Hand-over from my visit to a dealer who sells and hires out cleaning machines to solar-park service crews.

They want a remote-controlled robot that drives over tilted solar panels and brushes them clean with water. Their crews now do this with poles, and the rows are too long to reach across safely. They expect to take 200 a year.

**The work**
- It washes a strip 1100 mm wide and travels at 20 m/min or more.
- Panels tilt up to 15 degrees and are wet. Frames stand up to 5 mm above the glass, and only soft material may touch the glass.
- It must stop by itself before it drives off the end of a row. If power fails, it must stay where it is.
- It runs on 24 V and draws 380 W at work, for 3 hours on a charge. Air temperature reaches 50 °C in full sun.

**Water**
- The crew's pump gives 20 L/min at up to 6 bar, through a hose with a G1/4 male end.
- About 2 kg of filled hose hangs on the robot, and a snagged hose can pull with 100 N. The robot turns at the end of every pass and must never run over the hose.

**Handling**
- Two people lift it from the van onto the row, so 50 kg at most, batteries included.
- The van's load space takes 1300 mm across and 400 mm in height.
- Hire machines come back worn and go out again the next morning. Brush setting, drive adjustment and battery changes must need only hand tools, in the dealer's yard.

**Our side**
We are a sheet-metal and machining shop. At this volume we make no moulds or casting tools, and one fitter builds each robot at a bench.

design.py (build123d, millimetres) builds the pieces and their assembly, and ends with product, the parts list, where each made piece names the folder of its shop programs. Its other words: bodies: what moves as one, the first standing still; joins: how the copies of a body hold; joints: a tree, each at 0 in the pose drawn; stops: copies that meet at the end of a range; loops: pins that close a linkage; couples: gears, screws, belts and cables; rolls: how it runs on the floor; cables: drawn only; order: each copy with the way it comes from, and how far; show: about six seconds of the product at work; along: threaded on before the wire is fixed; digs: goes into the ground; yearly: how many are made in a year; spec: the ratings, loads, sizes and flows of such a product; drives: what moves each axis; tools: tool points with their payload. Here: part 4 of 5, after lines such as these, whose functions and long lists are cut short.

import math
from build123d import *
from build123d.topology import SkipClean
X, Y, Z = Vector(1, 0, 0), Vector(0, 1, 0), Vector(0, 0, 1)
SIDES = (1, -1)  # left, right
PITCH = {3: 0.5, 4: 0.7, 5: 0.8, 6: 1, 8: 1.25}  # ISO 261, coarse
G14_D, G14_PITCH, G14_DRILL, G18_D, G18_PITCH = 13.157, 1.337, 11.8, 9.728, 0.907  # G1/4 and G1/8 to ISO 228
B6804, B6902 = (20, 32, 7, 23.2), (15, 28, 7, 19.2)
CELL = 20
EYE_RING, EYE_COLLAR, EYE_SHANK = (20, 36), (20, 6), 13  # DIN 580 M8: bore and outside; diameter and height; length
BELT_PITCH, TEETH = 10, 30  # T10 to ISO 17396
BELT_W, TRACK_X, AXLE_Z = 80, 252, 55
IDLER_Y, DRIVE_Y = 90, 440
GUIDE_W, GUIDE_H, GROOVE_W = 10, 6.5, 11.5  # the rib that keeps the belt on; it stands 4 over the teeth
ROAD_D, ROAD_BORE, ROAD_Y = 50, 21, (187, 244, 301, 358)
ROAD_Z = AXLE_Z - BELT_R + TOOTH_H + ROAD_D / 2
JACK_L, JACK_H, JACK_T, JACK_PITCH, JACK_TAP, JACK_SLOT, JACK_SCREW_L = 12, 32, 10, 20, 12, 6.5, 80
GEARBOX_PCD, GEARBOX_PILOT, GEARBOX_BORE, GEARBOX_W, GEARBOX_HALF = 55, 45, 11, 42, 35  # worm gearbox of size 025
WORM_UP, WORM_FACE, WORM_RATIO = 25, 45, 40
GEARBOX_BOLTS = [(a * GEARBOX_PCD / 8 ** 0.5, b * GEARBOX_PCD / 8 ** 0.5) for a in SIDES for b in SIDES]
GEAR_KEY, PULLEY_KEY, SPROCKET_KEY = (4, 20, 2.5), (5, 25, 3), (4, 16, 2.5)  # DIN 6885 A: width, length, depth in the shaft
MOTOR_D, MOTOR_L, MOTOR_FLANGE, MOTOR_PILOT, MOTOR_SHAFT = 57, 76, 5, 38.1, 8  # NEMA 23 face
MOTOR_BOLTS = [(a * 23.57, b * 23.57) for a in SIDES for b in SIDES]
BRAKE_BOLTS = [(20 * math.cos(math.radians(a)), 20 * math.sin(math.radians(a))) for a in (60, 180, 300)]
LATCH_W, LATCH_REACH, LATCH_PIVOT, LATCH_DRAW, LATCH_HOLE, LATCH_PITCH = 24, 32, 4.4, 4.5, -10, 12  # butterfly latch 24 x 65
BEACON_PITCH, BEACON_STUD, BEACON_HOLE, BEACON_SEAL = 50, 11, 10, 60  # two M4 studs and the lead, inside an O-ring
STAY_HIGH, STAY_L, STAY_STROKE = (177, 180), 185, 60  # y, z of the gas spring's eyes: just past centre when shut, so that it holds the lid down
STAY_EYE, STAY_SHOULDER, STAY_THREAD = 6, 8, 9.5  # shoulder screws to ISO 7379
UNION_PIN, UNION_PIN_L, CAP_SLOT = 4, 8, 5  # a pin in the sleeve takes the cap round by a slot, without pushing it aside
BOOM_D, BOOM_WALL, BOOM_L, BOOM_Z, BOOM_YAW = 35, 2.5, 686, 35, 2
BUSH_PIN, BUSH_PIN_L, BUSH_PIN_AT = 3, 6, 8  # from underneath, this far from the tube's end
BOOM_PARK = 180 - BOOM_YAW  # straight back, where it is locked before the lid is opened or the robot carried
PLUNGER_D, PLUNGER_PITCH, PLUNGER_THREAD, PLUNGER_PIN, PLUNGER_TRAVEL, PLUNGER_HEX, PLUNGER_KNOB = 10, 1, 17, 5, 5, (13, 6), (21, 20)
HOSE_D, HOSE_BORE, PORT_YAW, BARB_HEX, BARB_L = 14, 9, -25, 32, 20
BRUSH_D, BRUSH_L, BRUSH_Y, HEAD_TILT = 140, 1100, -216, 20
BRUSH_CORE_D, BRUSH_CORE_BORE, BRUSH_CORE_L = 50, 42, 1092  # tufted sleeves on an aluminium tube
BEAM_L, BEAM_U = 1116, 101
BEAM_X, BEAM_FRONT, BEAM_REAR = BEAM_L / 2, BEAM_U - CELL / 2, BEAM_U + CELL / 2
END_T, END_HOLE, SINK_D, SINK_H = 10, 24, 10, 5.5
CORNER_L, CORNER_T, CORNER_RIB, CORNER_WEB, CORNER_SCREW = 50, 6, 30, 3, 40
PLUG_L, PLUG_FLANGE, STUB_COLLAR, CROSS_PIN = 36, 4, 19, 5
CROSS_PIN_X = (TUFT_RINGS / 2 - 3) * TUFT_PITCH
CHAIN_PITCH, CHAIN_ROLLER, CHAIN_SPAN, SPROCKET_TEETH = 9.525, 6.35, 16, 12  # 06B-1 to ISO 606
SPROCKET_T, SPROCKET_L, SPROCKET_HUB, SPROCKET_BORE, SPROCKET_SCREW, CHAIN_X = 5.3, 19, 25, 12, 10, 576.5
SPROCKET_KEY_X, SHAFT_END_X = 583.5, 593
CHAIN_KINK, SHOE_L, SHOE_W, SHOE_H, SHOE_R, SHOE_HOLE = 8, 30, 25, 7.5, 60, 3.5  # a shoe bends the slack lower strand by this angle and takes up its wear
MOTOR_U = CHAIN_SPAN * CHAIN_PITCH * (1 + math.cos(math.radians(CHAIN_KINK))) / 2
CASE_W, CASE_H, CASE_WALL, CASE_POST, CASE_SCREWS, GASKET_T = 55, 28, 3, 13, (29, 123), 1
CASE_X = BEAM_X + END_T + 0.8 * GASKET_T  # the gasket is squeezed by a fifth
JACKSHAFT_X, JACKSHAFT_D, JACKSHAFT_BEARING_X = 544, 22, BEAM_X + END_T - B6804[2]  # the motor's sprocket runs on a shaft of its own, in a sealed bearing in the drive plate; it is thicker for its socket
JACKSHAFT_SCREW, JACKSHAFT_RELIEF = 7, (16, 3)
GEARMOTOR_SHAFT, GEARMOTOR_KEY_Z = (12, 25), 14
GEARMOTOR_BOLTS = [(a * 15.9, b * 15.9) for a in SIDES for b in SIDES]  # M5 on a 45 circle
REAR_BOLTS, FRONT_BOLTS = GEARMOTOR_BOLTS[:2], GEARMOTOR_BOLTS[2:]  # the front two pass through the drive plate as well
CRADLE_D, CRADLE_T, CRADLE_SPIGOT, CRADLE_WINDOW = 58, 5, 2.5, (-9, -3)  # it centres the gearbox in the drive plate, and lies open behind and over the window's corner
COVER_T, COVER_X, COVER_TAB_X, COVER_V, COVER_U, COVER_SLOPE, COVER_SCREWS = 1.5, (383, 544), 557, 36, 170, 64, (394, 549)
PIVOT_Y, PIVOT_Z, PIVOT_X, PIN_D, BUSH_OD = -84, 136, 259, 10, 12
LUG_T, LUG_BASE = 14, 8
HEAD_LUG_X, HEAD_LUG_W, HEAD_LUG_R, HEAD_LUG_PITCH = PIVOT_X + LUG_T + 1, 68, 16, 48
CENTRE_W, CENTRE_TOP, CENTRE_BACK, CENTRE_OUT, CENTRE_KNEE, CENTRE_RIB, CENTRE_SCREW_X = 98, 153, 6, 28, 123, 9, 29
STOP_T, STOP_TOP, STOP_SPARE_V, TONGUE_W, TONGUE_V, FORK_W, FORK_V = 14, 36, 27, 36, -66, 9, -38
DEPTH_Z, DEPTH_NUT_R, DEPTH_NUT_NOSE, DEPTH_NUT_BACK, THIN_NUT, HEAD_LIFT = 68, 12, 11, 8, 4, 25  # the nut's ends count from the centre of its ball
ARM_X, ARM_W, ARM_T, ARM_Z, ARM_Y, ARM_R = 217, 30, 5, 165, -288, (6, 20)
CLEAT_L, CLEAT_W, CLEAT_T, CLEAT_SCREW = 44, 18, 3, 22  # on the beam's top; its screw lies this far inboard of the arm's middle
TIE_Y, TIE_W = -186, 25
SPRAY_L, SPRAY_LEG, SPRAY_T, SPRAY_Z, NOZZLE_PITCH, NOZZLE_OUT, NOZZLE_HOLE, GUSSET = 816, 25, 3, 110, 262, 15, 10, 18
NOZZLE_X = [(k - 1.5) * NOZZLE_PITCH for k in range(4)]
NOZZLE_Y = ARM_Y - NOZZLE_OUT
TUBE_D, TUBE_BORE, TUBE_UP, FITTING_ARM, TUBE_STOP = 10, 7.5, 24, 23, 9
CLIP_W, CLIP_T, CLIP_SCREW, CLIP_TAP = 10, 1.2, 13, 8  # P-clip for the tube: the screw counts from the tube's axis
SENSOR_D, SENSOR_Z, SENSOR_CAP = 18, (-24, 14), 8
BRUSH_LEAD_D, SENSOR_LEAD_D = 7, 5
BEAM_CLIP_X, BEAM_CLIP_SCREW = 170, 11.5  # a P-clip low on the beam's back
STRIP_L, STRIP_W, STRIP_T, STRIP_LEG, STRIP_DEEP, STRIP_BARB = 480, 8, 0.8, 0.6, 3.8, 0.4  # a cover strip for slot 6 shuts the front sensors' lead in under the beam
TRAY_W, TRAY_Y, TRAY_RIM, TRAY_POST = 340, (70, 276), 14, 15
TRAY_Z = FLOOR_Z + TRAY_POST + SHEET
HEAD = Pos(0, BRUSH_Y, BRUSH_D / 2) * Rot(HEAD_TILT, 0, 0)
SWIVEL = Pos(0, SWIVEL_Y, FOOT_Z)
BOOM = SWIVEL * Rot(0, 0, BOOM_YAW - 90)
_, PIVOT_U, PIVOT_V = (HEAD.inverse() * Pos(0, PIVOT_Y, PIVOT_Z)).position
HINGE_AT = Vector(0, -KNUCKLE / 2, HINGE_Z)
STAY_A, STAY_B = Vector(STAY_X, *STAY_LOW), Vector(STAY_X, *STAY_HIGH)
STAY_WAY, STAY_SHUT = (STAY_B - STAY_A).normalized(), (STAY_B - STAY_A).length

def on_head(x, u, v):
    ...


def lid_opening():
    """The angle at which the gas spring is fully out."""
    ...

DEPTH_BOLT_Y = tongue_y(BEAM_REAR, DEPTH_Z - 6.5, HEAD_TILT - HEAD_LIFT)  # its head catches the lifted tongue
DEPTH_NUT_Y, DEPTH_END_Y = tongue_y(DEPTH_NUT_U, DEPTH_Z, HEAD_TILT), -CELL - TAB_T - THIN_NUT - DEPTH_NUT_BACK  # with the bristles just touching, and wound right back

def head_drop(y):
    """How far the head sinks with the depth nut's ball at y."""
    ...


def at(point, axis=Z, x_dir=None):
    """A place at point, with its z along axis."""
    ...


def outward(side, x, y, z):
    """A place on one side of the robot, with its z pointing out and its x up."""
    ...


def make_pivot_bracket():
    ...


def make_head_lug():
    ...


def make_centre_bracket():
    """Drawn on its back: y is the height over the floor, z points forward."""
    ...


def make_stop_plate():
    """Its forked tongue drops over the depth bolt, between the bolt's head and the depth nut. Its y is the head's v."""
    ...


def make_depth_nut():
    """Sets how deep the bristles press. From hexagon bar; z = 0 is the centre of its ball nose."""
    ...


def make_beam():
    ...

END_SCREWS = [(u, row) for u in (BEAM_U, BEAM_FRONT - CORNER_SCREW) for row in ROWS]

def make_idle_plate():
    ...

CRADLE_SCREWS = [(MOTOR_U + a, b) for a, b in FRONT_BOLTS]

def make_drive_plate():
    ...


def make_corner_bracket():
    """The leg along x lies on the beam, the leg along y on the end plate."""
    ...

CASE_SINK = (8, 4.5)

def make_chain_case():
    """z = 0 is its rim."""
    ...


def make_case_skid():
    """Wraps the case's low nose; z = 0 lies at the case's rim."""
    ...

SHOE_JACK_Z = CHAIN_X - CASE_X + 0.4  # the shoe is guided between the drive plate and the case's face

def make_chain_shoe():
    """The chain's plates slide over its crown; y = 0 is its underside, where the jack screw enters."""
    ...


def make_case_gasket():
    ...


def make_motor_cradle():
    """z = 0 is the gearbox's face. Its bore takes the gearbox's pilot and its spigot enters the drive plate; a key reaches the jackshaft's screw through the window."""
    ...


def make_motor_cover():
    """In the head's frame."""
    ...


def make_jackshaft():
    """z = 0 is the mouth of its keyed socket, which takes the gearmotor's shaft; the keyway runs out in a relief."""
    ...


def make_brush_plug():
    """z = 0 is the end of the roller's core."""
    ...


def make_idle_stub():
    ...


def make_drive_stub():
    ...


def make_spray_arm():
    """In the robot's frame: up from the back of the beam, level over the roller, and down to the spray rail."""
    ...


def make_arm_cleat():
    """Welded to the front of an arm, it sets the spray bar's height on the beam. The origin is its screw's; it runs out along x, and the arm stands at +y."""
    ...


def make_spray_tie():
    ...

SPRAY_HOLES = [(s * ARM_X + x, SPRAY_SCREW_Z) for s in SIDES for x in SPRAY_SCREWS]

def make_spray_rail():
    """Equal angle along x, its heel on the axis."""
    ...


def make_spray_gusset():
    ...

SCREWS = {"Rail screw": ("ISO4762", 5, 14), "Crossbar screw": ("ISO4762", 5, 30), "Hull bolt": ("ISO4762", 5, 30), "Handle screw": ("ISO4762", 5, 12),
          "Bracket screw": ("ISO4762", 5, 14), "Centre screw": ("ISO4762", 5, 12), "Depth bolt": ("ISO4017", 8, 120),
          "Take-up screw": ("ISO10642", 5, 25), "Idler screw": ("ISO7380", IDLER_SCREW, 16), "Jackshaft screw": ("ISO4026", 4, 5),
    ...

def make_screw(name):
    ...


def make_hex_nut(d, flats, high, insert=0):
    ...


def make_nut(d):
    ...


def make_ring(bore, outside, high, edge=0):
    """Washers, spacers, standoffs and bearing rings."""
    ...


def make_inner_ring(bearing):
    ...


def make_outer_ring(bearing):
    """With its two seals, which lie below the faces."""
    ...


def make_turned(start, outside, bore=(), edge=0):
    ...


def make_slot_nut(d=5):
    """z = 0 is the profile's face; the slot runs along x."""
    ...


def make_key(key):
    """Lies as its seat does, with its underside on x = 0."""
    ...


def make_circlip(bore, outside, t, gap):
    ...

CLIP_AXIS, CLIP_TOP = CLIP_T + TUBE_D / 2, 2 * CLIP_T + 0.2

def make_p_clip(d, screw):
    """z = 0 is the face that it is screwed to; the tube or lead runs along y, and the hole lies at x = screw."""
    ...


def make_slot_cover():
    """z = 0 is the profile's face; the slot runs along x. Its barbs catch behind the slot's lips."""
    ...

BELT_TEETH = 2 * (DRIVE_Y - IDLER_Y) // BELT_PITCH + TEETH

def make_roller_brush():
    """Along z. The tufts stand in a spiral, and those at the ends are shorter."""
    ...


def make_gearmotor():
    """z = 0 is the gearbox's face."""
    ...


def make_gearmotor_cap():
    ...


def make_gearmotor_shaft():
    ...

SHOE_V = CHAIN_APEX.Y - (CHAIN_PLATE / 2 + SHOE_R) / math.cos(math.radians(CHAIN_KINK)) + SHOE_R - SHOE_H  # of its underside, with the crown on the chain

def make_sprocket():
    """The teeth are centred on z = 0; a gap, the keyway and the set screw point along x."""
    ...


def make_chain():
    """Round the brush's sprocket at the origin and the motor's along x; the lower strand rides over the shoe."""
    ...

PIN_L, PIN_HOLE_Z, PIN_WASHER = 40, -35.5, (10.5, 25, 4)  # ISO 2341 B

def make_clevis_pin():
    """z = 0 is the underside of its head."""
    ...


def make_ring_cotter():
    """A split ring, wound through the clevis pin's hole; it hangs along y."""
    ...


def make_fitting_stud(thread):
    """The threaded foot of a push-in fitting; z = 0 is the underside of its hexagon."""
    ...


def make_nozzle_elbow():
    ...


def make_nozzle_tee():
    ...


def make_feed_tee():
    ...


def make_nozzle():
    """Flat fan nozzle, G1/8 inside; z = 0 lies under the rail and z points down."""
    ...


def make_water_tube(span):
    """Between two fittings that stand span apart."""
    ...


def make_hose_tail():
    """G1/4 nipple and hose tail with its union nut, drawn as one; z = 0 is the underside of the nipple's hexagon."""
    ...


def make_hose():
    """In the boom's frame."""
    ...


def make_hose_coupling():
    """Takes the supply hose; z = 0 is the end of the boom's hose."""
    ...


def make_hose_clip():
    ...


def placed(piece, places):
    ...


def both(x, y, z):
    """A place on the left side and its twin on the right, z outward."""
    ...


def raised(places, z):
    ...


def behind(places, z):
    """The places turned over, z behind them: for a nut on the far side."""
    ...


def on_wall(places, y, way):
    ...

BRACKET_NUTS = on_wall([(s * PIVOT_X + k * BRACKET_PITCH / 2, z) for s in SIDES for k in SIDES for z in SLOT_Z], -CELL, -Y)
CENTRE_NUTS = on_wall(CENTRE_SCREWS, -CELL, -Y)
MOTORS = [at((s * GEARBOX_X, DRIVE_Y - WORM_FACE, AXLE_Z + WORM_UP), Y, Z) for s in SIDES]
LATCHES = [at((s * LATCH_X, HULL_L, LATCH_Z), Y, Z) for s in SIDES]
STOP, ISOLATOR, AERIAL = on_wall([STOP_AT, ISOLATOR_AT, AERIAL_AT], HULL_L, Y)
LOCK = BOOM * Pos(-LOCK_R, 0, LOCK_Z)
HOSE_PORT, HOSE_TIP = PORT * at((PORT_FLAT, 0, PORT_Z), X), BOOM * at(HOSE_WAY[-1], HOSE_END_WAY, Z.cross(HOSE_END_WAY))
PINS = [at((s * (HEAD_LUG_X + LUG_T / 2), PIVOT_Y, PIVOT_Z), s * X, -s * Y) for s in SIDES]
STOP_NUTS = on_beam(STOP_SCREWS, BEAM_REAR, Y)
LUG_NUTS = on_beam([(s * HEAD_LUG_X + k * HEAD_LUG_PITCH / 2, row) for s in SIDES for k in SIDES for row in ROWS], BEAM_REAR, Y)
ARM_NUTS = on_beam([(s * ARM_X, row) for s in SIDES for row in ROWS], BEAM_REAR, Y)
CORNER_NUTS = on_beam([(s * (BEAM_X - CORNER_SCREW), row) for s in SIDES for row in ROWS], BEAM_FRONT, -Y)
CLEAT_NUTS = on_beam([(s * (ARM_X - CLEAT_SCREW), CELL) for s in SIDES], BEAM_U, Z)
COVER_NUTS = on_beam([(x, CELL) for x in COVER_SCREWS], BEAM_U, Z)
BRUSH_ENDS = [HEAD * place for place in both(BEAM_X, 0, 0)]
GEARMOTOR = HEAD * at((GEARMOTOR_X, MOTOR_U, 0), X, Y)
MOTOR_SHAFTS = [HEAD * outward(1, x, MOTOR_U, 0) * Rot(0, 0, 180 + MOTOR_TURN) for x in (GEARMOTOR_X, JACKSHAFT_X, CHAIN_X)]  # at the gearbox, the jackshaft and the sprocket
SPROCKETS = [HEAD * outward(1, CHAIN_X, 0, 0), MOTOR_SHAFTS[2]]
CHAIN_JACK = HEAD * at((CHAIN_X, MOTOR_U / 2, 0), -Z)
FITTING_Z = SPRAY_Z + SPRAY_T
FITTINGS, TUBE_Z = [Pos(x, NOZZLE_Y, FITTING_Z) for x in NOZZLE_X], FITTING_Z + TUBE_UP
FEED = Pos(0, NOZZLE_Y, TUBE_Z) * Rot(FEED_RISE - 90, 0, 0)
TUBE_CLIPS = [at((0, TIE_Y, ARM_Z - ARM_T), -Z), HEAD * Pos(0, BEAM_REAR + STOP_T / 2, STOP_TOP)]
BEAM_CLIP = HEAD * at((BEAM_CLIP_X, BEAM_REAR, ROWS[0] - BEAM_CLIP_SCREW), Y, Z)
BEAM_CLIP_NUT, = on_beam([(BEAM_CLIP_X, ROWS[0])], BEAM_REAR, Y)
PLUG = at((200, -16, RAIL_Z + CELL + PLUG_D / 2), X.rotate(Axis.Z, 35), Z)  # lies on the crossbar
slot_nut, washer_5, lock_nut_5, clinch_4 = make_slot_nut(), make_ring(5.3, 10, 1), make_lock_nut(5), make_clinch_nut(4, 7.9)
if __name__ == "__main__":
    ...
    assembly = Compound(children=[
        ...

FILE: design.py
        BOOM * Pos(BOOM_L - BUSH_PIN_AT, 0, BOOM_Z - BOOM_D / 2) * make_circlip(1.8, BUSH_PIN, BUSH_PIN_L, 0.4),  # Bush pin-1
        HOSE_PORT * make_hose_tail(),  # Hose tail-1
        HOSE_PORT * Pos(0, 0, BARB_HEX + 0.5) * make_ring(HOSE_D - 0.4, HOSE_D + 1.6, 17, 0.3),  # Hose ferrule-1
        BOOM * make_hose(),  # Hose-1
        HOSE_TIP * make_hose_coupling(),  # Hose coupling-1
        HOSE_TIP * Pos(0, 0, -14) * Rot(0, 0, 90) * make_hose_clip(),  # Hose clip-1
        # head mount
        *placed(make_pivot_bracket(), [at((s * PIVOT_X, PIVOT_Y, PIVOT_Z), X, Y) for s in SIDES]),  # Pivot bracket
        *placed(slot_nut, BRACKET_NUTS),  # Bracket nut
        *placed(make_screw("Bracket screw"), raised(BRACKET_NUTS, LUG_BASE)),  # Bracket screw
        *placed(make_turned(-LUG_T, [(BUSH_OD, 0), (18, 0.95)], [(PIN_D + 0.05, 0.95)]), both(PIVOT_X + LUG_T / 2, PIVOT_Y, PIVOT_Z)),  # Pivot bush
        *placed(make_clevis_pin(), PINS),  # Head pin
        *placed(make_ring(*PIN_WASHER), behind(PINS, HEAD_LUG_X - PIVOT_X + LUG_T)),  # Pin washer
        *placed(make_ring_cotter(), raised(PINS, PIN_HOLE_Z)),  # Ring cotter
        at((0, -CELL, 0), -Y) * make_centre_bracket(),  # Centre bracket-1
        *placed(slot_nut, CENTRE_NUTS),  # Centre nut
        *placed(make_screw("Centre screw"), raised(CENTRE_NUTS, CENTRE_BACK)),  # Centre screw
        at((0, DEPTH_BOLT_Y, DEPTH_Z), -Y) * make_screw("Depth bolt"),  # Depth bolt-1
        at((0, DEPTH_NUT_Y, DEPTH_Z), -Y) * make_depth_nut(),  # Depth nut-1
        *placed(make_hex_nut(8, 13, THIN_NUT), [at((0, y, DEPTH_Z), Y) for y in (DEPTH_NUT_Y + DEPTH_NUT_BACK, -CELL)]),  # Depth lock nut
        # head
        HEAD * Pos(0, BEAM_U, 0) * make_beam(),  # Beam-1
        *placed(slot_nut, STOP_NUTS + LUG_NUTS + ARM_NUTS + CORNER_NUTS + CLEAT_NUTS + COVER_NUTS),  # Beam nut
        BEAM_CLIP_NUT * make_slot_nut(4),  # Beam clip nut-1
        BEAM_CLIP * make_p_clip(BRUSH_LEAD_D, BEAM_CLIP_SCREW),  # Beam clip-1
        HEAD * at((0, BEAM_U, -CELL), -Z) * make_slot_cover(),  # Slot cover-1
        HEAD * at((0, BEAM_REAR, 0), Y, -X) * make_stop_plate(),  # Stop plate-1
        *placed(make_screw("Stop plate screw"), raised(STOP_NUTS, STOP_T)),  # Stop plate screw
        *placed(make_head_lug(), [HEAD * at((s * HEAD_LUG_X, PIVOT_U, PIVOT_V), -X, -Y) for s in SIDES]),  # Head lug
        *placed(make_screw("Lug screw"), raised(LUG_NUTS, LUG_BASE)),  # Lug screw
        *placed(make_corner_bracket(), [HEAD * at((s * BEAM_X, BEAM_FRONT, 0), s * Z, -s * X) for s in SIDES]),  # Corner bracket
        *placed(make_screw("Corner screw"), raised(CORNER_NUTS, CORNER_T)),  # Corner screw
        HEAD * at((BEAM_X, 0, 0), X, Y) * make_drive_plate(),  # Drive plate-1
        HEAD * at((-BEAM_X, 0, 0), -X, Y) * make_idle_plate(),  # Idle plate-1
        *placed(make_screw("End plate screw"), [HEAD * outward(s, BEAM_X + END_T - SINK_H, u, v) for s in SIDES for u, v in END_SCREWS[:2]]),  # End plate screw
        *placed(make_screw("Corner plate screw"), [HEAD * outward(s, BEAM_X + END_T - SINK_H, u, v) for s in SIDES for u, v in END_SCREWS[2:]]),  # Corner plate screw
        HEAD * outward(1, 0, 0, 0) * make_roller_brush(),  # Roller brush-1
        *placed(make_brush_plug(), raised(BRUSH_ENDS, BRUSH_CORE_L / 2 - BEAM_X)),  # Brush plug
        BRUSH_ENDS[0] * make_drive_stub(),  # Drive stub-1
        BRUSH_ENDS[1] * make_idle_stub(),  # Idle stub-1
        *placed(make_circlip(3, CROSS_PIN, BRUSH_CORE_D - 0.5, 0.6), [HEAD * Pos(s * CROSS_PIN_X, 0, 0.25 - BRUSH_CORE_D / 2) for s in SIDES]),  # Cross pin
        *placed(make_inner_ring(B6902), BRUSH_ENDS),  # Brush bearing inner
        *placed(make_outer_ring(B6902), BRUSH_ENDS),  # Brush bearing outer
        GEARMOTOR * make_motor_cradle(),  # Motor cradle-1
        *placed(make_screw("Cradle screw"), [HEAD * outward(1, BEAM_X + END_T - SINK_H, u, v) for u, v in CRADLE_SCREWS]),  # Cradle screw
        GEARMOTOR * make_gearmotor(),  # Gearmotor-1
        GEARMOTOR * make_gearmotor_cap(),  # Gearmotor cap-1
        MOTOR_SHAFTS[0] * make_gearmotor_shaft(),  # Gearmotor shaft-1
        *placed(make_screw("Gearmotor screw"), [GEARMOTOR * Pos(a, b, CRADLE_T) for a, b in REAR_BOLTS]),  # Gearmotor screw
        MOTOR_SHAFTS[0] * Pos(GEARMOTOR_SHAFT[0] / 2 - SPROCKET_KEY[2], 0, GEARMOTOR_KEY_Z) * make_key(SPROCKET_KEY),  # Gearmotor key-1
        MOTOR_SHAFTS[1] * make_jackshaft(),  # Jackshaft-1
        MOTOR_SHAFTS[1] * at((-JACKSHAFT_D / 2, 0, JACKSHAFT_SCREW), -X) * make_screw("Jackshaft screw"),  # Jackshaft screw-1
        HEAD * outward(1, JACKSHAFT_BEARING_X, MOTOR_U, 0) * make_inner_ring(B6804),  # Jackshaft bearing inner-1
        HEAD * outward(1, JACKSHAFT_BEARING_X, MOTOR_U, 0) * make_outer_ring(B6804),  # Jackshaft bearing outer-1
        *placed(make_key(SPROCKET_KEY), [place * Pos(SPROCKET_BORE / 2 - SPROCKET_KEY[2], 0, SPROCKET_KEY_X - CHAIN_X) for place in SPROCKETS]),  # Sprocket key
        *placed(make_sprocket(), SPROCKETS),  # Sprocket
        *placed(make_screw("Sprocket screw"), [place * at((SPROCKET_HUB / 2, 0, SPROCKET_SCREW), X) for place in SPROCKETS]),  # Sprocket screw
        HEAD * at((CHAIN_X, 0, 0), X, Y) * make_chain(),  # Chain-1
        HEAD * at((BEAM_X + END_T, 0, 0), X, Y) * make_case_gasket(),  # Case gasket-1
        HEAD * at((CASE_X, 0, 0), X, Y) * make_chain_case(),  # Chain case-1
        HEAD * at((CASE_X, 0, 0), X, Y) * make_case_skid(),  # Case skid-1
        HEAD * at((CHAIN_X - SHOE_JACK_Z, MOTOR_U / 2, SHOE_V), X, Y) * make_chain_shoe(),  # Chain shoe-1
        CHAIN_JACK * Pos(0, 0, SCREWS["Chain jack screw"][2] - SHOE_V - SHOE_HOLE) * make_screw("Chain jack screw"),  # Chain jack screw-1
        CHAIN_JACK * Pos(0, 0, CASE_W / 2) * make_nut(5),  # Chain jack nut-1
        *placed(make_screw("Case screw"), [HEAD * outward(1, CASE_X + CASE_H - CASE_SINK[1], u, 0) for u in CASE_SCREWS]),  # Case screw
        HEAD * make_motor_cover(),  # Motor cover-1
        *placed(washer_5, raised(COVER_NUTS, COVER_T)),  # Cover washer
        *placed(make_screw("Cover screw"), raised(COVER_NUTS, COVER_T + 1)),  # Cover screw
        # spray bar
        *placed(make_spray_arm(), [Pos(s * ARM_X, 0, 0) for s in SIDES]),  # Spray arm
        *placed(washer_5, raised(ARM_NUTS, ARM_T)),  # Arm washer
        *placed(make_screw("Arm screw"), raised(ARM_NUTS, ARM_T + 1)),  # Arm screw
        *placed(make_arm_cleat(), [CLEAT_NUTS[0], CLEAT_NUTS[1] * at((0, 0, CLEAT_T), -Z, -X)]),  # Arm cleat
        *placed(make_screw("Cleat screw"), raised(CLEAT_NUTS, CLEAT_T)),  # Cleat screw
        Pos(0, TIE_Y, ARM_Z - ARM_T / 2) * make_spray_tie(),  # Spray tie-1
        Pos(0, ARM_Y, SPRAY_Z) * Rot(0, 0, 180) * make_spray_rail(),  # Spray rail-1
        *placed(make_spray_gusset(), [at((s * ARM_X + SPRAY_T / 2, ARM_Y - SPRAY_T, FITTING_Z), -X, -Y) for s in SIDES]),  # Spray gusset
        *placed(make_screw("Spray rail screw"), on_wall(SPRAY_HOLES, ARM_Y - SPRAY_T, -Y)),  # Spray rail screw
        *placed(make_fitting_stud(G18_D), FITTINGS[::3]),  # Elbow stud
        *placed(make_nozzle_elbow(), [FITTINGS[0], FITTINGS[3] * Rot(0, 0, 180)]),  # Nozzle elbow
        *placed(make_fitting_stud(G18_D), FITTINGS[1:3]),  # Tee stud
        *placed(make_nozzle_tee(), FITTINGS[1:3]),  # Nozzle tee
        FEED * make_feed_tee(),  # Feed tee-1
        *placed(make_p_clip(TUBE_D, CLIP_SCREW), TUBE_CLIPS),  # Tube clip
        *placed(make_screw("Clip screw"), [place * Pos(CLIP_SCREW, 0, CLIP_TOP) for place in TUBE_CLIPS] + raised([BEAM_CLIP_NUT], CLIP_TOP)),  # Clip screw
        *placed(make_water_tube(NOZZLE_PITCH), [at((x, NOZZLE_Y, TUBE_Z), X) for x in NOZZLE_X[::2]]),  # Outer water tube
        *placed(make_water_tube(NOZZLE_PITCH / 2), [at((x, NOZZLE_Y, TUBE_Z), X) for x in (NOZZLE_X[1], 0)]),  # Inner water tube
        *placed(make_nozzle(), [at((x, NOZZLE_Y, SPRAY_Z), -Z) for x in NOZZLE_X]),  # Nozzle
    ])


# ================================================================ the product
def each(name, count=1, first=1):
    return [f"{name}-{k}" for k in range(first, first + count)]


def own(k, name, count=1):
    """The copies of a piece on side k: 0 is left, 1 is right."""
    return each(name, count, k * count + 1)


def put(copies, way=None, travel=40):
    copies = copies if isinstance(copies, list) else [copies]
    return {"put": copies, "from": list(way), "travel": travel} if way else {"put": copies}


def led(copies, *path):
    """Brought in by several straight moves, given from its place outward."""
    return {"put": copies if isinstance(copies, list) else [copies], "path": [list(move) for move in path]}


def group(name, *steps):
    return {"group": name, "steps": list(steps)}


def joined(how, firsts, seconds):
    """Each first copy with its second, or all with the one second."""
    return [[a, b, how] for a, b in zip(firsts, seconds if isinstance(seconds, list) else [seconds] * len(firsts))]


def thread(male, d, start, end, pitch=None):
    return {"male": male, "d": d, "pitch": pitch or PITCH[d], "from": list(start), "to": list(end)}


def along(male, d, start, end, pitch=None):
    return [thread(male, d, (0, 0, start), (0, 0, end), pitch)]


def made(name, material, finish, **more):
    return {name: {"folder": name.lower().replace(" ", "_").replace("-", "_"), "material": material, "finish": finish, **more}}


def bought(names, what, material, finish, grams, **more):
    return {name: {"bought": what, "material": material, "finish": finish, "grams": grams, **more} for name in names.split(", ")}


def standard(names, what, finish="stainless steel"):
    return {name: {"bought": what, "finish": finish} for name in names.split(", ")}

def bearing(place, series, inner, outer, suffix="2RS"):
    """The two rings of a sealed stainless ball bearing, with their grams."""
    what = f"BEARING {series} {suffix}, stainless"
    return {**bought(f"{place} bearing inner", what, "stainless steel 420", BRIGHT, inner), **bought(f"{place} bearing outer", what, "stainless steel 420", BRIGHT, outer)}


def lead(d, finish, *corners):
    """A cable through its corners, each rounded at four diameters. A corner is (x, y, z), or (x, y, z, body) off the chassis."""
    points, bodies = [Vector(*tuple(c)[:3]) for c in corners], [(*c, "chassis")[3] for c in corners]
    legs = [b - a for a, b in zip(points, points[1:])]
    ways, room = [leg.normalized() for leg in legs], [leg.length * (0.9 if k in (0, len(legs) - 1) else 0.48) for k, leg in enumerate(legs)]
    through = [[bodies[0], points[0], ways[0]]]
    for k in range(1, len(legs)):
        back = min(max(4 * d * math.tan(math.radians(ways[k - 1].get_angle(ways[k])) / 2), 2 * d), room[k - 1], room[k])
        through += [[bodies[k], points[k] - ways[k - 1] * back, ways[k - 1]], [bodies[k], points[k] + ways[k] * back, ways[k]]]
    return {"d": d, "finish": finish, "through": [[body, [round(c, 2) for c in p], [round(c, 3) for c in way]] for body, p, way in through + [[bodies[-1], points[-1], ways[-1]]]]}


def rise(terminal, z):
    """A terminal and the corner over it."""
    return [terminal, (*terminal[:2], z)]


def fall(terminal, z):
    return rise(terminal, z)[::-1]


def arch(d, finish, a, b, z):
    return lead(d, finish, *rise(a, z), *fall(b, z))


def terminals(place, size, ports):
    return {name: (place[0] + x, place[1] + y, TRAY_Z + size[2]) for name, (x, y) in ports.items()}


ALUMINIUM, PROFILE, SHEET_METAL, STAINLESS = "aluminium 6061-T6", "aluminium 6063-T6", "aluminium 5052-H32", "stainless steel 304"
SILVER, BLACK, WHITE, BLACK_ANODISED, BRIGHT = "aluminium", "#232936 paint", "#eef1f3 paint", "#181c24 anodised", "stainless steel"
GEARBOX_NAME, TRACK_MOTOR_NAME = f"worm gearbox 025, {WORM_RATIO}:1, hollow shaft 11", "brushless motor 57 mm, 24 V 100 W, 3000 rpm, Hall sensors"
GEARMOTOR_NAME = "brushless motor 24 V 180 W with 12:1 planetary gearbox, shaft 12 x 25, 250 rpm, Hall sensors, IP65"
BRAKE_NAME, LATCH_NAME = "spring-applied brake 0.5 N m, 24 V 7 W", "butterfly draw latch 24 x 65 with catch plate, stainless, 450 N"
STAY_NAME, BEACON_NAME = f"gas spring with eyes 6/15, stroke {STAY_STROKE}, length {STAY_L}, 60 N", "LED flashing beacon 24 V 2 W, red, 72 mm, IP65"
STOP_NAME, ISOLATOR_NAME = "emergency stop button 22 mm, 40 mm head, twist release, 1 NC, IP65", "battery isolator switch 24 V 50 A, turning all round with a detent at each on and off, IP65"
LOCK_NAME = "index plunger M10x1, pin 5, travel 5, with rest position"
HINGE_NAME, OUTLET_NAME = "die-cast butt hinge 40 x 40 for M4", "push-in elbow R1/4, tube 10, for water"
ELBOW_NAME, TEE_NAME, G18 = "push-in elbow R1/8, tube 10, for water", "push-in branch tee R1/8, tube 10, for water", along(True, G18_D, -8, 0, G18_PITCH)

PIECES = {
    **made("Hull", SHEET_METAL, WHITE), **made("Hull side", SHEET_METAL, WHITE), **made("Lid", SHEET_METAL, WHITE), **made("Lid channel", SHEET_METAL, BLACK),
    **made("Side plate", ALUMINIUM, BLACK_ANODISED), **made("Track guard", SHEET_METAL, BLACK_ANODISED), **made("Rail", PROFILE, BLACK_ANODISED), **made("Crossbar", PROFILE, BLACK_ANODISED),
    **made("Road axle", STAINLESS, BRIGHT), **made("Idler axle", STAINLESS, BRIGHT), **made("Road wheel", "acetal (POM)", "white plastic"),
    **made("Take-up plate", STAINLESS, BRIGHT), **made("Take-up packing", SHEET_METAL, BLACK_ANODISED), **made("Idler collar", STAINLESS, BRIGHT), **made("Idler spacer", ALUMINIUM, SILVER),
    **made("Idler", "acetal (POM)", "white plastic"), **made("Drive pulley", ALUMINIUM, SILVER), **made("Jack block", ALUMINIUM, SILVER), **made("Bearing housing", ALUMINIUM, SILVER),
    **made("Drive shaft", STAINLESS, BRIGHT), **made("Seal sleeve", STAINLESS, BRIGHT),
    **made("Battery holder", SHEET_METAL, SILVER), **made("Battery clamp", SHEET_METAL, SILVER), **made("Battery mat", "foam", "black foam"), **made("Clamp pad", "foam", "black foam"),
    **made("Heat shield", "foam", "black foam"), **made("Lid lining", "foam", "black foam"), **made("Channel lining", "foam", "black foam"),
    **made("Tray", SHEET_METAL, SILVER), **made("Controller board", "FR4", "green"), **made("Stay block", ALUMINIUM, SILVER), **made("Stay lug", ALUMINIUM, BLACK),
    **made("Front sensor bracket", SHEET_METAL, BLACK_ANODISED), **made("Rear sensor bracket", SHEET_METAL, BLACK_ANODISED), **made("Backing plate", ALUMINIUM, BLACK), **made("Lock lug", ALUMINIUM, SILVER),
    **made("Boom foot", STAINLESS, BLACK), **made("Swivel post", STAINLESS, BRIGHT), **made("Swivel sleeve", ALUMINIUM, SILVER), **made("Swivel spacer", ALUMINIUM, SILVER), **made("Post spacer", ALUMINIUM, SILVER),
    **made("Union cap", "brass C360", "nickel"), **made("Boom tube", PROFILE, SILVER), **made("Boom bush", "acetal (POM)", "white plastic"),
    **made("Pivot bracket", ALUMINIUM, SILVER), **made("Head lug", ALUMINIUM, SILVER), **made("Centre bracket", ALUMINIUM, SILVER), **made("Stop plate", ALUMINIUM, SILVER),
    **made("Depth nut", "brass C360", "brass"), **made("Beam", PROFILE, SILVER), **made("Corner bracket", PROFILE, SILVER),
    **made("Drive plate", ALUMINIUM, SILVER), **made("Idle plate", ALUMINIUM, SILVER), **made("Chain case", ALUMINIUM, SILVER), **made("Case gasket", "rubber NBR", "black rubber"), **made("Case skid", "rubber EPDM", "black rubber"),
    **made("Brush plug", ALUMINIUM, SILVER), **made("Drive stub", STAINLESS, BRIGHT), **made("Idle stub", STAINLESS, BRIGHT),
    **made("Motor cradle", ALUMINIUM, BLACK_ANODISED), **made("Motor cover", SHEET_METAL, BLACK), **made("Jackshaft", STAINLESS, BRIGHT), **made("Chain shoe", "acetal (POM)", "white plastic"),
    **made("Spray arm", SHEET_METAL, SILVER), **made("Spray tie", PROFILE, SILVER), **made("Spray rail", PROFILE, SILVER), **made("Spray gusset", SHEET_METAL, SILVER), **made("Arm cleat", SHEET_METAL, SILVER),
    **{name: {"bought": f"{norm} M{d}x{length}", "finish": BRIGHT} for name, (norm, d, length) in SCREWS.items() if name != "Jack screw"},
    **bought("Jack screw", f"fully threaded socket cap screw M5 x {JACK_SCREW_L}, stainless A2", STAINLESS, BRIGHT, 11, threads=along(True, 5, 0, -JACK_SCREW_L)),
    **standard("Hull nut, Holder nut, Take-up nut, Rear sensor nut", "ISO7040 M5"), **standard("Beacon nut, Driver nut, Clip nut", "ISO10511 M4"),
    **standard("Road axle nut", "ISO7040 M8"), **standard("Chain jack nut", "ISO4032 M5"), **standard("Depth lock nut", "ISO4035 M8"),
    **standard("Tether nut", "ISO4032 M8"), **standard("Clamp nut", "DIN466 M5"), **standard("Hull washer, Crossbar washer, Cover washer, Arm washer", "ISO7089 M5"),
    **standard("Holder stud", "STUD M5x12"), **standard("Clamp stud", "STUD M5x20"), **standard("Driver stud, Clip stud", "STUD M4x12"), **standard("Board standoff", "STANDOFF M3x10"),
    **standard("Latch nut", "CLINCH M3"), **standard("Tray nut, Hinge nut", "CLINCH M4"),
    **standard("O-ring", "ORING 12x2", "black rubber"), **standard("Beacon seal", f"ORING {BEACON_SEAL}x2", "black rubber"),
    **bought("Tray standoff", f"blind self-clinching standoff M4 x {TRAY_POST}", STAINLESS, BRIGHT, 3.7, threads=along(False, 4, TRAY_POST, 5)),
    **bought("Foot washer, Backing washer", "bonded sealing washer M5 x 10 x 1", STAINLESS, BRIGHT, 0.4), **bought("Bush pin", f"spring pin ISO 8752 {BUSH_PIN} x {BUSH_PIN_L}", "stainless spring steel 301", BRIGHT, 0.2),
    **bought("Union pin", f"spring pin ISO 8752 {UNION_PIN} x {UNION_PIN_L}", "stainless spring steel 301", BRIGHT, 0.5),
    **bought("Road tolerance ring", "tolerance ring AN 26 x 8, stainless", "stainless spring steel 301", BRIGHT, 1.6),
    **bought("Idler tolerance ring", "tolerance ring AN 32 x 9, stainless", "stainless spring steel 301", BRIGHT, 2.2),
    **bought("Tether eye", "eye bolt DIN580 M8, 140 kg, stainless A2", STAINLESS, BRIGHT, 47, threads=along(True, 8, -EYE_SHANK, 0)),
    **bought("Tether washer", "large washer ISO 7093 M8 x 24", STAINLESS, BRIGHT, 6.3), **bought("Tube clip", "nylon P-clip 10 mm, 10 wide, M4, black", "PA6", "black plastic", 0.8),
    **bought("Beam clip", f"nylon P-clip {BRUSH_LEAD_D} mm, 10 wide, M4, black", "PA6", "black plastic", 0.7), **bought("Rear wall clip", f"nylon P-clip {SENSOR_LEAD_D} mm, 10 wide, M4, black", "PA6", "black plastic", 0.6),
    **bought("Beam clip nut", "sliding T-slot nut for 20 profile, slot 6, M4", STAINLESS, BRIGHT, 2.5, threads=along(False, 4, -0.5, -5.5)),
    **bought("Slot cover", f"snap-in cover strip for 20 profile, slot 6, black, {STRIP_L} long", "PP", "black plastic", 4.6),
    **bearing("Road", 6000, 5, 14), **bearing("Idler", 6002, 8, 22), **bearing("Hub", 6002, 8, 22), **bearing("Swivel", 6004, 19, 50), **bearing("Jackshaft", 6804, 6, 12),
    **bearing("Brush", 6902, 5, 11, "2RS C3"),  # clearance to ISO 5753: both rings are pressed at the drive end
    **bought("Rail nut, Handle nut, Bracket nut, Centre nut, Beam nut, Front sensor nut", "sliding T-slot nut for 20 profile, slot 6, M5", STAINLESS, BRIGHT, 2.2, threads=along(False, 5, -0.5, -5.5)),
    **bought("Road wheel washer", "thick washer DIN 7349 M5 x 15 x 2", STAINLESS, BRIGHT, 2.4), **bought("Pulley washer", "large washer ISO 7093 M6 x 18", STAINLESS, BRIGHT, 2.8),
    **bought("Idler washer", "thick washer DIN 7349 M8 x 21 x 4", STAINLESS, BRIGHT, 9),
    **bought("Stay screw", f"shoulder screw ISO 7379 6 x {STAY_SHOULDER}, M5", STAINLESS, BRIGHT, 6, threads=along(True, 5, 0, -STAY_THREAD)),
    **bought("Gearbox key", "parallel key DIN 6885 A 4 x 4 x 20", STAINLESS, BRIGHT, 2.4), **bought("Pulley key", "parallel key DIN 6885 A 5 x 5 x 25", STAINLESS, BRIGHT, 4.7),
    **bought("Sprocket key, Gearmotor key", "parallel key DIN 6885 A 4 x 4 x 16", STAINLESS, BRIGHT, 1.9), **bought("Cross pin", "spring pin ISO 8752 5 x 50", "stainless spring steel 301", BRIGHT, 4.6),
    **bought("Hub circlip", "bore circlip DIN 472 32 x 1.2", "spring steel", "blackened steel", 2.4), **bought("Post circlip", "shaft circlip DIN 471 20 x 1.2", "stainless spring steel 301", BRIGHT, 1.4),
    **bought("Cap ring", "snap ring circlip for bores SB 42 x 1.5", "stainless spring steel 301", BRIGHT, 3.3),
    **bought("Shaft seal", "rotary shaft seal 20 x 28 x 6, NBR", "rubber NBR", "black rubber", 4), **bought("Pivot bush", "flanged plain bush 10 x 12 x 15, flange 18, plastic", "PA6", "dark grey plastic", 1),
    **bought("End cap", "end cap for 20 x 40 profile", "PA6", "black plastic", 2.6), **bought("Handle", "bridge handle, holes 120 apart", "PA6-GF30", "#20252e plastic", 48),
    **bought("Track belt", f"timing belt T10 x {BELT_TEETH * BELT_PITCH}, {BELT_W} wide, steel cords, notched guide rib {GUIDE_W} x {GUIDE_H}, soft diamond tread", "rubber", "black rubber", 760),
    **bought("Gearbox housing", GEARBOX_NAME, "aluminium A380", "grey paint", 430, threads=[thread(False, 6, (a, b, s * GEARBOX_W / 2), (a, b, s * (GEARBOX_W / 2 - 11))) for a, b in GEARBOX_BOLTS for s in SIDES]
             + [thread(False, 4, (WORM_UP + a, -WORM_FACE, b), (WORM_UP + a, 10 - WORM_FACE, b)) for a, b in MOTOR_BOLTS]),
    **bought("Worm wheel", GEARBOX_NAME, "phosphor bronze", "bronze", 170), **bought("Worm", GEARBOX_NAME, "case-hardening steel 16MnCr5", "steel", 80),
    **bought("Track motor", TRACK_MOTOR_NAME, "steel", "black paint", 720, threads=[thread(False, 3, (a, b, -MOTOR_L), (a, b, 7 - MOTOR_L)) for a, b in BRAKE_BOLTS]),
    **bought("Track rotor", TRACK_MOTOR_NAME, "steel", "steel", 250), **bought("Brake", BRAKE_NAME, "steel", "zinc steel", 177), **bought("Brake disc", BRAKE_NAME, "steel", "blackened steel", 13),
    **bought("Battery pack", "lithium-ion battery pack 24 V 30 Ah, 7S10P, with protection board that switches off at 60 C, thermistor on two pins of the load socket, 30 A fuse, load and charge sockets and a carrying strap", "ABS V0", "#2456a6 plastic", 4200),
    **bought("Motor driver", "brushless motor driver 24 V 15 A with Hall inputs, current limit and short-circuit braking, cooled through its base", "aluminium", BLACK_ANODISED, 190),
    **bought("Pack combiner", "dual ideal diode module 24 V 2 x 30 A", "PA6 V0", "grey plastic", 55), **bought("Fuse holder", "fuse holder with 40 A midi fuse", "PA6 V0", "black plastic", 35),
    **bought("Control fuse holder", "fuse holder with 3 A blade fuse", "PA6 V0", "black plastic", 25),
    **bought("Contactor", "DC contactor 24 V 60 A, coil 24 V 3 W", "PA6 V0", "black plastic", 120), **bought("Distribution block", "two-pole fused distribution terminal block 60 A, blade fuses 15, 15, 20 and 10 A", "PA6 V0", "grey plastic", 60),
    **bought("Brake chopper", "brake chopper (shunt regulator) for a 24 V rail, clamps at 31 V, with its 4 ohm 50 W resistor", "aluminium", BLACK_ANODISED, 80),
    **bought("Radio receiver", "radio control receiver 2.4 GHz, 5 V, serial output", "ABS", "black plastic", 15),
    **bought("Aerial", "stub aerial 2.4 GHz on SMA bulkhead", "TPE", "black plastic", 9, threads=along(True, 6.35, 0, -9, 0.706)),
    **bought("Aerial nut", "SMA bulkhead nut", "brass", "brass", 0.4, threads=along(False, 6.35, 0, 2, 0.706)),
    **bought("Stop button body", STOP_NAME, "PA6", "yellow plastic", 31, threads=along(True, 22, 0, -13, 1.5)), **bought("Stop button head", STOP_NAME, "PA6", "red plastic", 14),
    **bought("Isolator body", ISOLATOR_NAME, "PA6", "black plastic", 60, threads=along(True, 22, 0, -13, 1.5)), **bought("Isolator knob", ISOLATOR_NAME, "PA6", "red plastic", 12),
    **bought("Switch nut", "panel nut M22 x 1.5", "PA6", "grey plastic", 2, threads=along(False, 22, 0, 5, 1.5)),
    **bought("Lead gland", "cable gland M16 x 1.5", "PA6", "black plastic", 7, threads=along(True, 16, 0, -8, 1.5)), **bought("Vent", "membrane vent plug M16 x 1.5", "PA6", "black plastic", 4, threads=along(True, 16, 0, -8, 1.5)),
    **bought("Sensor gland", "cable gland M12 x 1.5", "PA6", "black plastic", 4, threads=along(True, 12, 0, -8, 1.5)),
    **bought("Side gland nut", "gland locknut M16 x 1.5", "PA6", "black plastic", 1, threads=along(False, 16, 0, 5, 1.5)), **bought("Sensor gland nut", "gland locknut M12 x 1.5", "PA6", "black plastic", 1, threads=along(False, 12, 0, 5, 1.5)),
    **bought("Lead plug", "waterproof in-line plug and socket, 3 + 5 poles, 20 A, IP67", "PA6", "black plastic", 30),
    **bought("Edge sensor", "ultrasonic sensor M18, 20 to 150 mm, 24 V, RS-485 in and out on M8 plugs, IP67", "PBT-GF30", "black plastic", 25, threads=along(True, SENSOR_D, SENSOR_Z[0] + 3, SENSOR_Z[1], 1)),
    **bought("Upper sensor nut, Lower sensor nut", "sensor nut M18 x 1", "PA6", "black plastic", 1.2, threads=along(False, SENSOR_D, 0, 4, 1)),
    **bought("Lid seal", "self-adhesive sealing strip 12 x 8, closed-cell EPDM foam", "foam", "black rubber", 25),
    **bought("Hinge fixed leaf", HINGE_NAME, "zinc", BLACK, 30), **bought("Hinge moving leaf", HINGE_NAME, "zinc", BLACK, 24),
    **bought("Latch base", LATCH_NAME, STAINLESS, BRIGHT, 7), **bought("Latch body", LATCH_NAME, STAINLESS, BRIGHT, 19), **bought("Latch hook", LATCH_NAME, STAINLESS, BRIGHT, 7), **bought("Latch keeper", LATCH_NAME, STAINLESS, BRIGHT, 4),
    **bought("Gas spring tube", STAY_NAME, "steel", "black paint", 52), **bought("Gas spring rod", STAY_NAME, "steel", "chrome", 26),
    **bought("Boom lock body", LOCK_NAME, "steel", "zinc steel", 10, threads=along(True, PLUNGER_D, -1, -PLUNGER_THREAD, PLUNGER_PITCH)), **bought("Boom lock pin", LOCK_NAME, "steel", "black plastic", 10),
    **bought("Beacon base", BEACON_NAME, "ABS", "white plastic", 35, threads=[thread(True, 4, (s * BEACON_PITCH / 2, 0, 0), (s * BEACON_PITCH / 2, 0, -BEACON_STUD)) for s in SIDES]),
    **bought("Beacon lens", BEACON_NAME, "PC", "#e0202a plastic", 30),
    **bought("Outlet elbow", OUTLET_NAME, "acetal (POM)", "black plastic", 6), **bought("Outlet stud", OUTLET_NAME, "brass", "nickel", 16, threads=along(True, G14_D, -8, 0, G14_PITCH)),
    **bought("Hose tail", "hose tail R1/4 with union nut, hose 9", "brass", "nickel", 55, threads=along(True, G14_D, -7, 0, G14_PITCH)), **bought("Hose ferrule", "crimp ferrule for 14 mm hose", STAINLESS, BRIGHT, 5),
    **bought("Hose", "braided water hose 9 x 14, 20 bar", "rubber EPDM", "#f7a834 plastic", 90, tube=HOSE_D), **bought("Hose clip", "worm-drive hose clip 10 to 16", STAINLESS, BRIGHT, 9),
    **bought("Hose coupling", "hose coupling G1/4 female, hose 9", "brass", "brass", 16),
    **bought("Head pin", f"clevis pin ISO 2341 B {PIN_D} x {PIN_L}", STAINLESS, BRIGHT, 32), **bought("Ring cotter", "ring cotter 22 x 1.6, stainless", "stainless spring steel 301", BRIGHT, 1.3),
    **bought("Pin washer", "thick washer DIN 7349 M10 x 25 x 4", STAINLESS, BRIGHT, 12),
    **bought("Roller brush", f"tufted roller brush {BRUSH_D} x {BRUSH_L}, nylon 0.2, in sleeves on a 45 x 1.5 aluminium tube, ends reamed {BRUSH_CORE_BORE}", "PA6", "#e6edf3 plastic", 2100),
    **bought("Gearmotor", GEARMOTOR_NAME, "steel", "black paint", 1900, threads=[thread(False, 5, (a, b, 0), (a, b, -10)) for a, b in GEARMOTOR_BOLTS]),
    **bought("Gearmotor cap", GEARMOTOR_NAME, "aluminium A380", "chrome", 70), **bought("Gearmotor shaft", GEARMOTOR_NAME, "steel", "steel", 65),
    **bought("Sprocket", f"sprocket 06B-1, {SPROCKET_TEETH} teeth, bore 12, keyway 4, zinc plated", "steel C45", "zinc steel", 75, threads=[thread(False, 5, (SPROCKET_HUB / 2, 0, SPROCKET_SCREW), (7.5, 0, SPROCKET_SCREW))]),
    **bought("Chain", f"roller chain 06B-1, {2 * CHAIN_SPAN + SPROCKET_TEETH} pitches, nickel plated", "steel", "nickel", 172),
    **bought("Nozzle elbow", ELBOW_NAME, "acetal (POM)", "black plastic", 6), **bought("Elbow stud", ELBOW_NAME, "brass", "nickel", 13, threads=G18),
    **bought("Nozzle tee", TEE_NAME, "acetal (POM)", "black plastic", 9), **bought("Tee stud", TEE_NAME, "brass", "nickel", 13, threads=G18),
    **bought("Feed tee", "push-in tee, tube 10, for water", "acetal (POM)", "black plastic", 14),
    **bought("Outer water tube", "polyurethane tube 10 x 7.5, 244 long", "TPU", "black plastic", 10), **bought("Inner water tube", "polyurethane tube 10 x 7.5, 113 long", "TPU", "black plastic", 5),
    **bought("Nozzle", "flat fan nozzle 130 degrees, 5 L/min at 3 bar, G1/8 female", STAINLESS, BRIGHT, 8, threads=along(False, G18_D, 0, 7, G18_PITCH)),
}

TRACKS = list(enumerate(zip(("left", "right"), SIDES)))
WHEELS = len(ROAD_Y)
bodies, joints, couples, drives, joins, track_steps = {"chassis": ["Hull-1"]}, [], [], [], [], []


def hinge(name, on, point, axis, copies, **more):
    bodies[name] = copies
    joints.append({"name": name, "type": "hinge", "on": on, "moves": name, "at": list(point), "axis": list(axis), **more})


for k, (side, s) in TRACKS:
    out, track, belt = s * X, f"{side} track", f"Track belt-{k + 1}"
    one = lambda name: own(k, name)[0]
    hinge(track, "chassis", (s * TRACK_X, DRIVE_Y, AXLE_Z), X, [*map(one, ("Drive shaft", "Drive pulley", "Seal sleeve", "Gearbox key", "Pulley key", "Worm wheel", "Pulley washer", "Pulley screw")), *own(k, "Hub bearing inner", 2)])
    hinge(f"{side} rotor", "chassis", MOTORS[k].position, Y, [*map(one, ("Track rotor", "Worm", "Brake disc"))])
    hinge(f"{side} idler", "chassis", (s * TRACK_X, IDLER_Y, AXLE_Z), X, [one("Idler"), *own(k, "Idler bearing outer", 2), *own(k, "Idler tolerance ring", 2)])
    couples += [{"follows": f"{side} rotor", "drive": track, "ratio": WORM_RATIO, "between": [one("Worm"), one("Worm wheel")], "unit": True},
                {"follows": f"{side} idler", "drive": track, "between": [one("Idler"), one("Drive pulley")], "belt": belt}]
    # 0.32 N m x 40 x 0.6; 3000 rpm / 40 = 75 rpm, and 300 mm of belt a turn give 22.5 m/min
    drives.append({"joint": track, "by": [one("Track motor"), one("Track rotor")], "rated": 7.5, "peak": 13, "speed": 450, "brake": True})
    wheel_steps = []
    for j, y in enumerate(ROAD_Y):
        n = k * WHEELS + j
        inner, outer, rings, wheel = own(n, "Road bearing inner", 2), own(n, "Road bearing outer", 2), own(n, "Road tolerance ring", 2), f"Road wheel-{n + 1}"
        hinge(f"{side} wheel {j + 1}", "chassis", (s * TRACK_X, y, ROAD_Z), X, [wheel, *outer, *rings])
        couples.append({"follows": f"{side} wheel {j + 1}", "drive": track, "between": [wheel, one("Drive pulley")], "belt": belt})
        joins += joined("press", rings, wheel) + joined("press", outer, rings)
        wheel_steps += [group(wheel, put(wheel), put(rings[0], -out, 12), put(rings[1], out, 12), put([inner[0], outer[0]], -out, 12), put([inner[1], outer[1]], out, 12)), put(f"@{wheel}", out, 90)]
    hub_inner, hub_outer, idler_inner, idler_outer, idler_rings = (own(k, name, 2) for name in ("Hub bearing inner", "Hub bearing outer", "Idler bearing inner", "Idler bearing outer", "Idler tolerance ring"))
    joins += [*joined("press", [*hub_inner, one("Gearbox key"), one("Pulley key")], one("Drive shaft")), [one("Shaft seal"), one("Bearing housing"), "press"],
              [one("Hub circlip"), one("Bearing housing"), "snap"], *joined("press", idler_rings, one("Idler")), *joined("press", idler_outer, idler_rings),
              [one("End cap"), one("Rail"), "press"], *joined("press", own(k, "Driver stud", 2), one("Hull side")),
              [one("Pulley screw"), one("Drive shaft"), "glue"]]  # threadlocker
    track_steps += [
        put(one("Side plate"), out),
        group(f"{side} rail", put(one("Rail")), put(own(k, "Rail nut", 6) + own(k, "Handle nut", 2), Y, 380), put(one("End cap"), Y, 10)), put(f"@{side} rail", out), put(own(k, "Rail screw", 6), -out, 16),
        put(own(k, "Road axle", WHEELS), out, 25), put(own(k, "Road axle nut", WHEELS), -out, 15),
        put(one("Take-up packing"), out, 10), put(one("Idler axle"), out, 15), put(one("Take-up plate"), out, 80), put(own(k, "Take-up screw", 4), out, 30), put(own(k, "Take-up nut", 4), -out, 12), put(one("Idler collar"), out, 80),
        put(one("Jack block"), out, 15), put(own(k, "Jack block screw", 2), -out, 14),
        group(f"{side} shaft", put(one("Drive shaft")), put([hub_inner[0], hub_outer[0]], -out, 60), put([hub_inner[1], hub_outer[1]], out, 70), put(one("Gearbox key"), Z, 8)),
        group(f"{side} hub", put(one("Bearing housing")), put(f"@{side} shaft", -out, 110), put(one("Hub circlip"), -out, 50), put(one("Shaft seal"), out, 60), put(one("Seal sleeve"), out, 60)),
        led(f"@{side} hub", -out * 70, Z * 220),
        group(f"{side} drive", put([*map(one, ("Gearbox housing", "Worm wheel", "Worm"))]), put([one("Track motor"), one("Track rotor")], -Y, 25), put(own(k, "Track motor screw", 4), -Y, 90),
              put([one("Brake"), one("Brake disc")], -Y, 15), put(own(k, "Brake screw", 3), -Y, 32)),
        led(f"@{side} drive", -out * 45, Z * 220), put(own(k, "Housing screw", 4), out, 60),
        put(one("Pulley key"), Z, 8), put(one("Drive pulley"), out, 50),
        group(f"{side} idler", put(one("Idler")), put(idler_rings[0], -out, 12), put(idler_rings[1], out, 20),
              put([idler_inner[0], idler_outer[0]], -out, 12), put(one("Idler spacer"), out, 65), put([idler_inner[1], idler_outer[1]], out, 20)), put(f"@{side} idler", out, 90), *wheel_steps,
        put([one("Pulley washer"), one("Idler washer"), *own(k, "Road wheel washer", WHEELS)], out), put([one("Pulley screw"), one("Idler screw")], out, 45),
        {"put": [belt], "in_place": "wound"},  # the endless belt is slipped on from the side with the idler let off
        put(one("Jack screw"), -Y, 85), put(one("Track guard"), out), put(own(k, "Road wheel screw", WHEELS), out, 15), put(one("Handle"), out), put(own(k, "Handle screw", 2), out, 50)]

DEPTH_TURNS = 360 * (DEPTH_END_Y - DEPTH_NUT_Y) / PITCH[8]  # eight turns back press the bristles 17 deep; the rest makes up for wear
HEAD_DROP = round(head_drop(DEPTH_END_Y) - 0.01, 2)
for name, copy, more in (("depth lock", "Depth lock nut-1", {}), ("depth", "Depth nut-1", {"after": {"depth lock": DEPTH_TURNS}})):
    bodies[name] = [copy]
    joints.append({"name": name, "type": "screw", "on": "chassis", "moves": name, "at": [0, DEPTH_NUT_Y, DEPTH_Z], "axis": list(Y), "pitch": PITCH[8], "range": [0, DEPTH_TURNS], **more})
hinge("head", "chassis", (0, PIVOT_Y, PIVOT_Z), -X, [copy for name, count in {
    "Beam": 1, "Beam nut": 24, "Stop plate": 1, "Stop plate screw": 4, "Head lug": 2, "Lug screw": 8, "Corner bracket": 2, "Corner screw": 4, "Drive plate": 1, "Idle plate": 1,
    "End plate screw": 4, "Corner plate screw": 4, "Brush bearing outer": 2, "Motor cradle": 1, "Cradle screw": 2, "Chain jack screw": 1, "Chain jack nut": 1, "Gearmotor": 1, "Gearmotor cap": 1, "Gearmotor screw": 2, "Chain": 1,
    "Jackshaft bearing outer": 1, "Chain shoe": 1, "Case gasket": 1, "Chain case": 1, "Case skid": 1, "Case screw": 2, "Motor cover": 1, "Cover washer": 2, "Cover screw": 2, "Spray arm": 2, "Arm washer": 4, "Arm screw": 4, "Spray tie": 1, "Spray rail": 1, "Spray gusset": 2, "Nozzle elbow": 2,
    "Nozzle tee": 2, "Elbow stud": 2, "Tee stud": 2, "Feed tee": 1, "Outer water tube": 2, "Inner water tube": 2, "Nozzle": 4, "Arm cleat": 2, "Cleat screw": 2, "Spray rail screw": 4, "Tube clip": 2, "Clip screw": 3,
    "Front sensor bracket": 2, "Front sensor nut": 4, "Front sensor screw": 4, "Edge sensor": 2, "Upper sensor nut": 2, "Lower sensor nut": 2, "Beam clip": 1, "Beam clip nut": 1, "Slot cover": 1}.items()
    for copy in each(name, count)], range=[-HEAD_DROP, HEAD_LIFT], after={"depth lock": DEPTH_TURNS, "depth": DEPTH_TURNS}, holds_by="load")  # it rides up over a panel's frame and falls back on the depth nut
hinge("brush", "head", on_head(0, 0, 0), -X, ["Roller brush-1", "Drive stub-1", "Idle stub-1", "Sprocket-1", "Sprocket key-1", "Sprocket screw-1", *each("Brush plug", 2), *each("Cross pin", 2), *each("Brush bearing inner", 2)])
hinge("brush motor", "head", GEARMOTOR.position, -X, ["Gearmotor shaft-1", "Gearmotor key-1", "Jackshaft-1", "Jackshaft screw-1", "Jackshaft bearing inner-1", "Sprocket-2", "Sprocket key-2", "Sprocket screw-2"])
couples.append({"follows": "brush motor", "drive": "brush", "between": ["Sprocket-2", "Sprocket-1"], "belt": "Chain-1"})
# 0.57 N m x 12 x 0.8 at 9.5 A, through the chain at 1:1; the peak is the driver's 15 A; 250 rpm
drives.append({"joint": "brush", "by": ["Gearmotor-1", "Gearmotor shaft-1"], "rated": 5.5, "peak": 8.5, "speed": 1500, "brake": False})
LATCH_OPEN = {"hook": LATCH_DRAW, "latch": 90}
BARE_LID = ["Lid-1", "Lid channel-1", "Backing plate-1", "Stay lug-1", "Beacon base-1", "Beacon lens-1", "Beacon seal-1", *each("Beacon nut", 2), *each("Latch keeper", 2), *each("Hinge moving leaf", 2),
            "Lid seal-1", "Channel lining-1", *each("Lid lining", 2), *each("Backing washer", 2), *each("Backing screw", 2),
            *[copy for name in ("Hinge screw", "Hinge nut", "Latch screw", "Latch nut") for copy in each(name, 4, 5)]]
hinge("lid", "chassis", HINGE_AT, X, [
    *BARE_LID, "Stay screw-2", "Boom foot-1", "Swivel post-1", "Post spacer-1", *each("Post screw", 4), "Post circlip-1", "Outlet stud-1", "Outlet elbow-1",
    *each("Swivel bearing inner", 2), *each("O-ring", 2), *each("Foot washer", 4), *each("Foot screw", 4)],
    range=[0, round(lid_opening() - 0.05, 1)], after={"boom": BOOM_PARK, "boom lock": PLUNGER_TRAVEL, **{f"{side} {part}": end for _, (side, _) in TRACKS for part, end in LATCH_OPEN.items()}})
hinge("boom", "lid", SWIVEL.position, Z, [*each("Swivel bearing outer", 2), *[f"{name}-1" for name in (
    "Swivel sleeve", "Lock lug", "Boom lock body", "Swivel spacer", "Union cap", "Cap ring", "Union pin", "Boom tube", "Boom bush", "Bush pin", "Hose tail", "Hose ferrule", "Hose", "Hose coupling", "Hose clip")]], holds_by="load")
hinge("stay", "lid", STAY_B, X, ["Gas spring tube-1"])
bodies["stay rod"], bodies["stop button"], bodies["boom lock"] = ["Gas spring rod-1"], ["Stop button head-1"], ["Boom lock pin-1"]
joints += [{"name": "boom lock", "type": "slide", "on": "boom", "moves": "boom lock", "at": list(LOCK.position), "axis": list(-Z), "range": [0, PLUNGER_TRAVEL],
            "after": {"boom": BOOM_PARK}, "holds_by": ["Boom lock pin-1", "Boom lock body-1"]},  # at work it is drawn back, in its rest position
           {"name": "stay rod", "type": "slide", "on": "stay", "moves": "stay rod", "at": list(STAY_A), "axis": list(-STAY_WAY), "range": [0, STAY_L - STAY_SHUT]},
           {"name": "stop button", "type": "slide", "on": "chassis", "moves": "stop button", "at": list(STOP.position), "axis": list(-Y), "range": [0, 5], "holds_by": ["Stop button head-1", "Stop button body-1"]}]
hinge("isolator", "chassis", ISOLATOR.position, Y, ["Isolator knob-1"], holds_by=["Isolator knob-1", "Isolator body-1"])
for k, (side, s) in TRACKS:
    pivot, body, hook = (LATCHES[k] * Pos(0, 0, LATCH_PIVOT)).position, own(k, "Latch body"), own(k, "Latch hook")
    hinge(f"{side} latch", "chassis", pivot, -X, body, range=[0, LATCH_OPEN["latch"]], after={f"{side} hook": LATCH_DRAW}, holds_by=hook + own(k, "Latch keeper"))
    bodies[f"{side} hook"] = hook  # the wing's cam moves it, and locks past dead centre
    joints.append({"name": f"{side} hook", "type": "slide", "on": f"{side} latch", "moves": f"{side} hook", "at": list(pivot), "axis": list(Z), "range": [0, LATCH_DRAW], "holds_by": hook + body})
    hinge(f"{side} head pin", "head", PINS[k].position, X, own(k, "Head pin") + own(k, "Pin washer") + own(k, "Ring cotter"), holds_by="hand")  # it lies loose in its bores, and pulls out once its ring is wound off
hinge("lead plug", "chassis", PLUG.position, Plane(PLUG).z_dir, ["Lead plug-1"], slack=True)  # it hangs on its lead and lies on the crossbar
stops = [{"joint": "head", "at": -HEAD_DROP, "between": ["Stop plate-1", "Depth nut-1"]}, {"joint": "head", "at": HEAD_LIFT, "between": ["Stop plate-1", "Depth bolt-1"]}]

WATER_LINE = ["Nozzle elbow-1", "Outer water tube-1", "Nozzle tee-1", "Inner water tube-1", "Feed tee-1", "Inner water tube-2", "Nozzle tee-2", "Outer water tube-2", "Nozzle elbow-2"]
STUDS = {f"Nozzle {kind}-{k}": [f"{kind.title()} stud-{k}"] for kind in ("elbow", "tee") for k in (1, 2)}
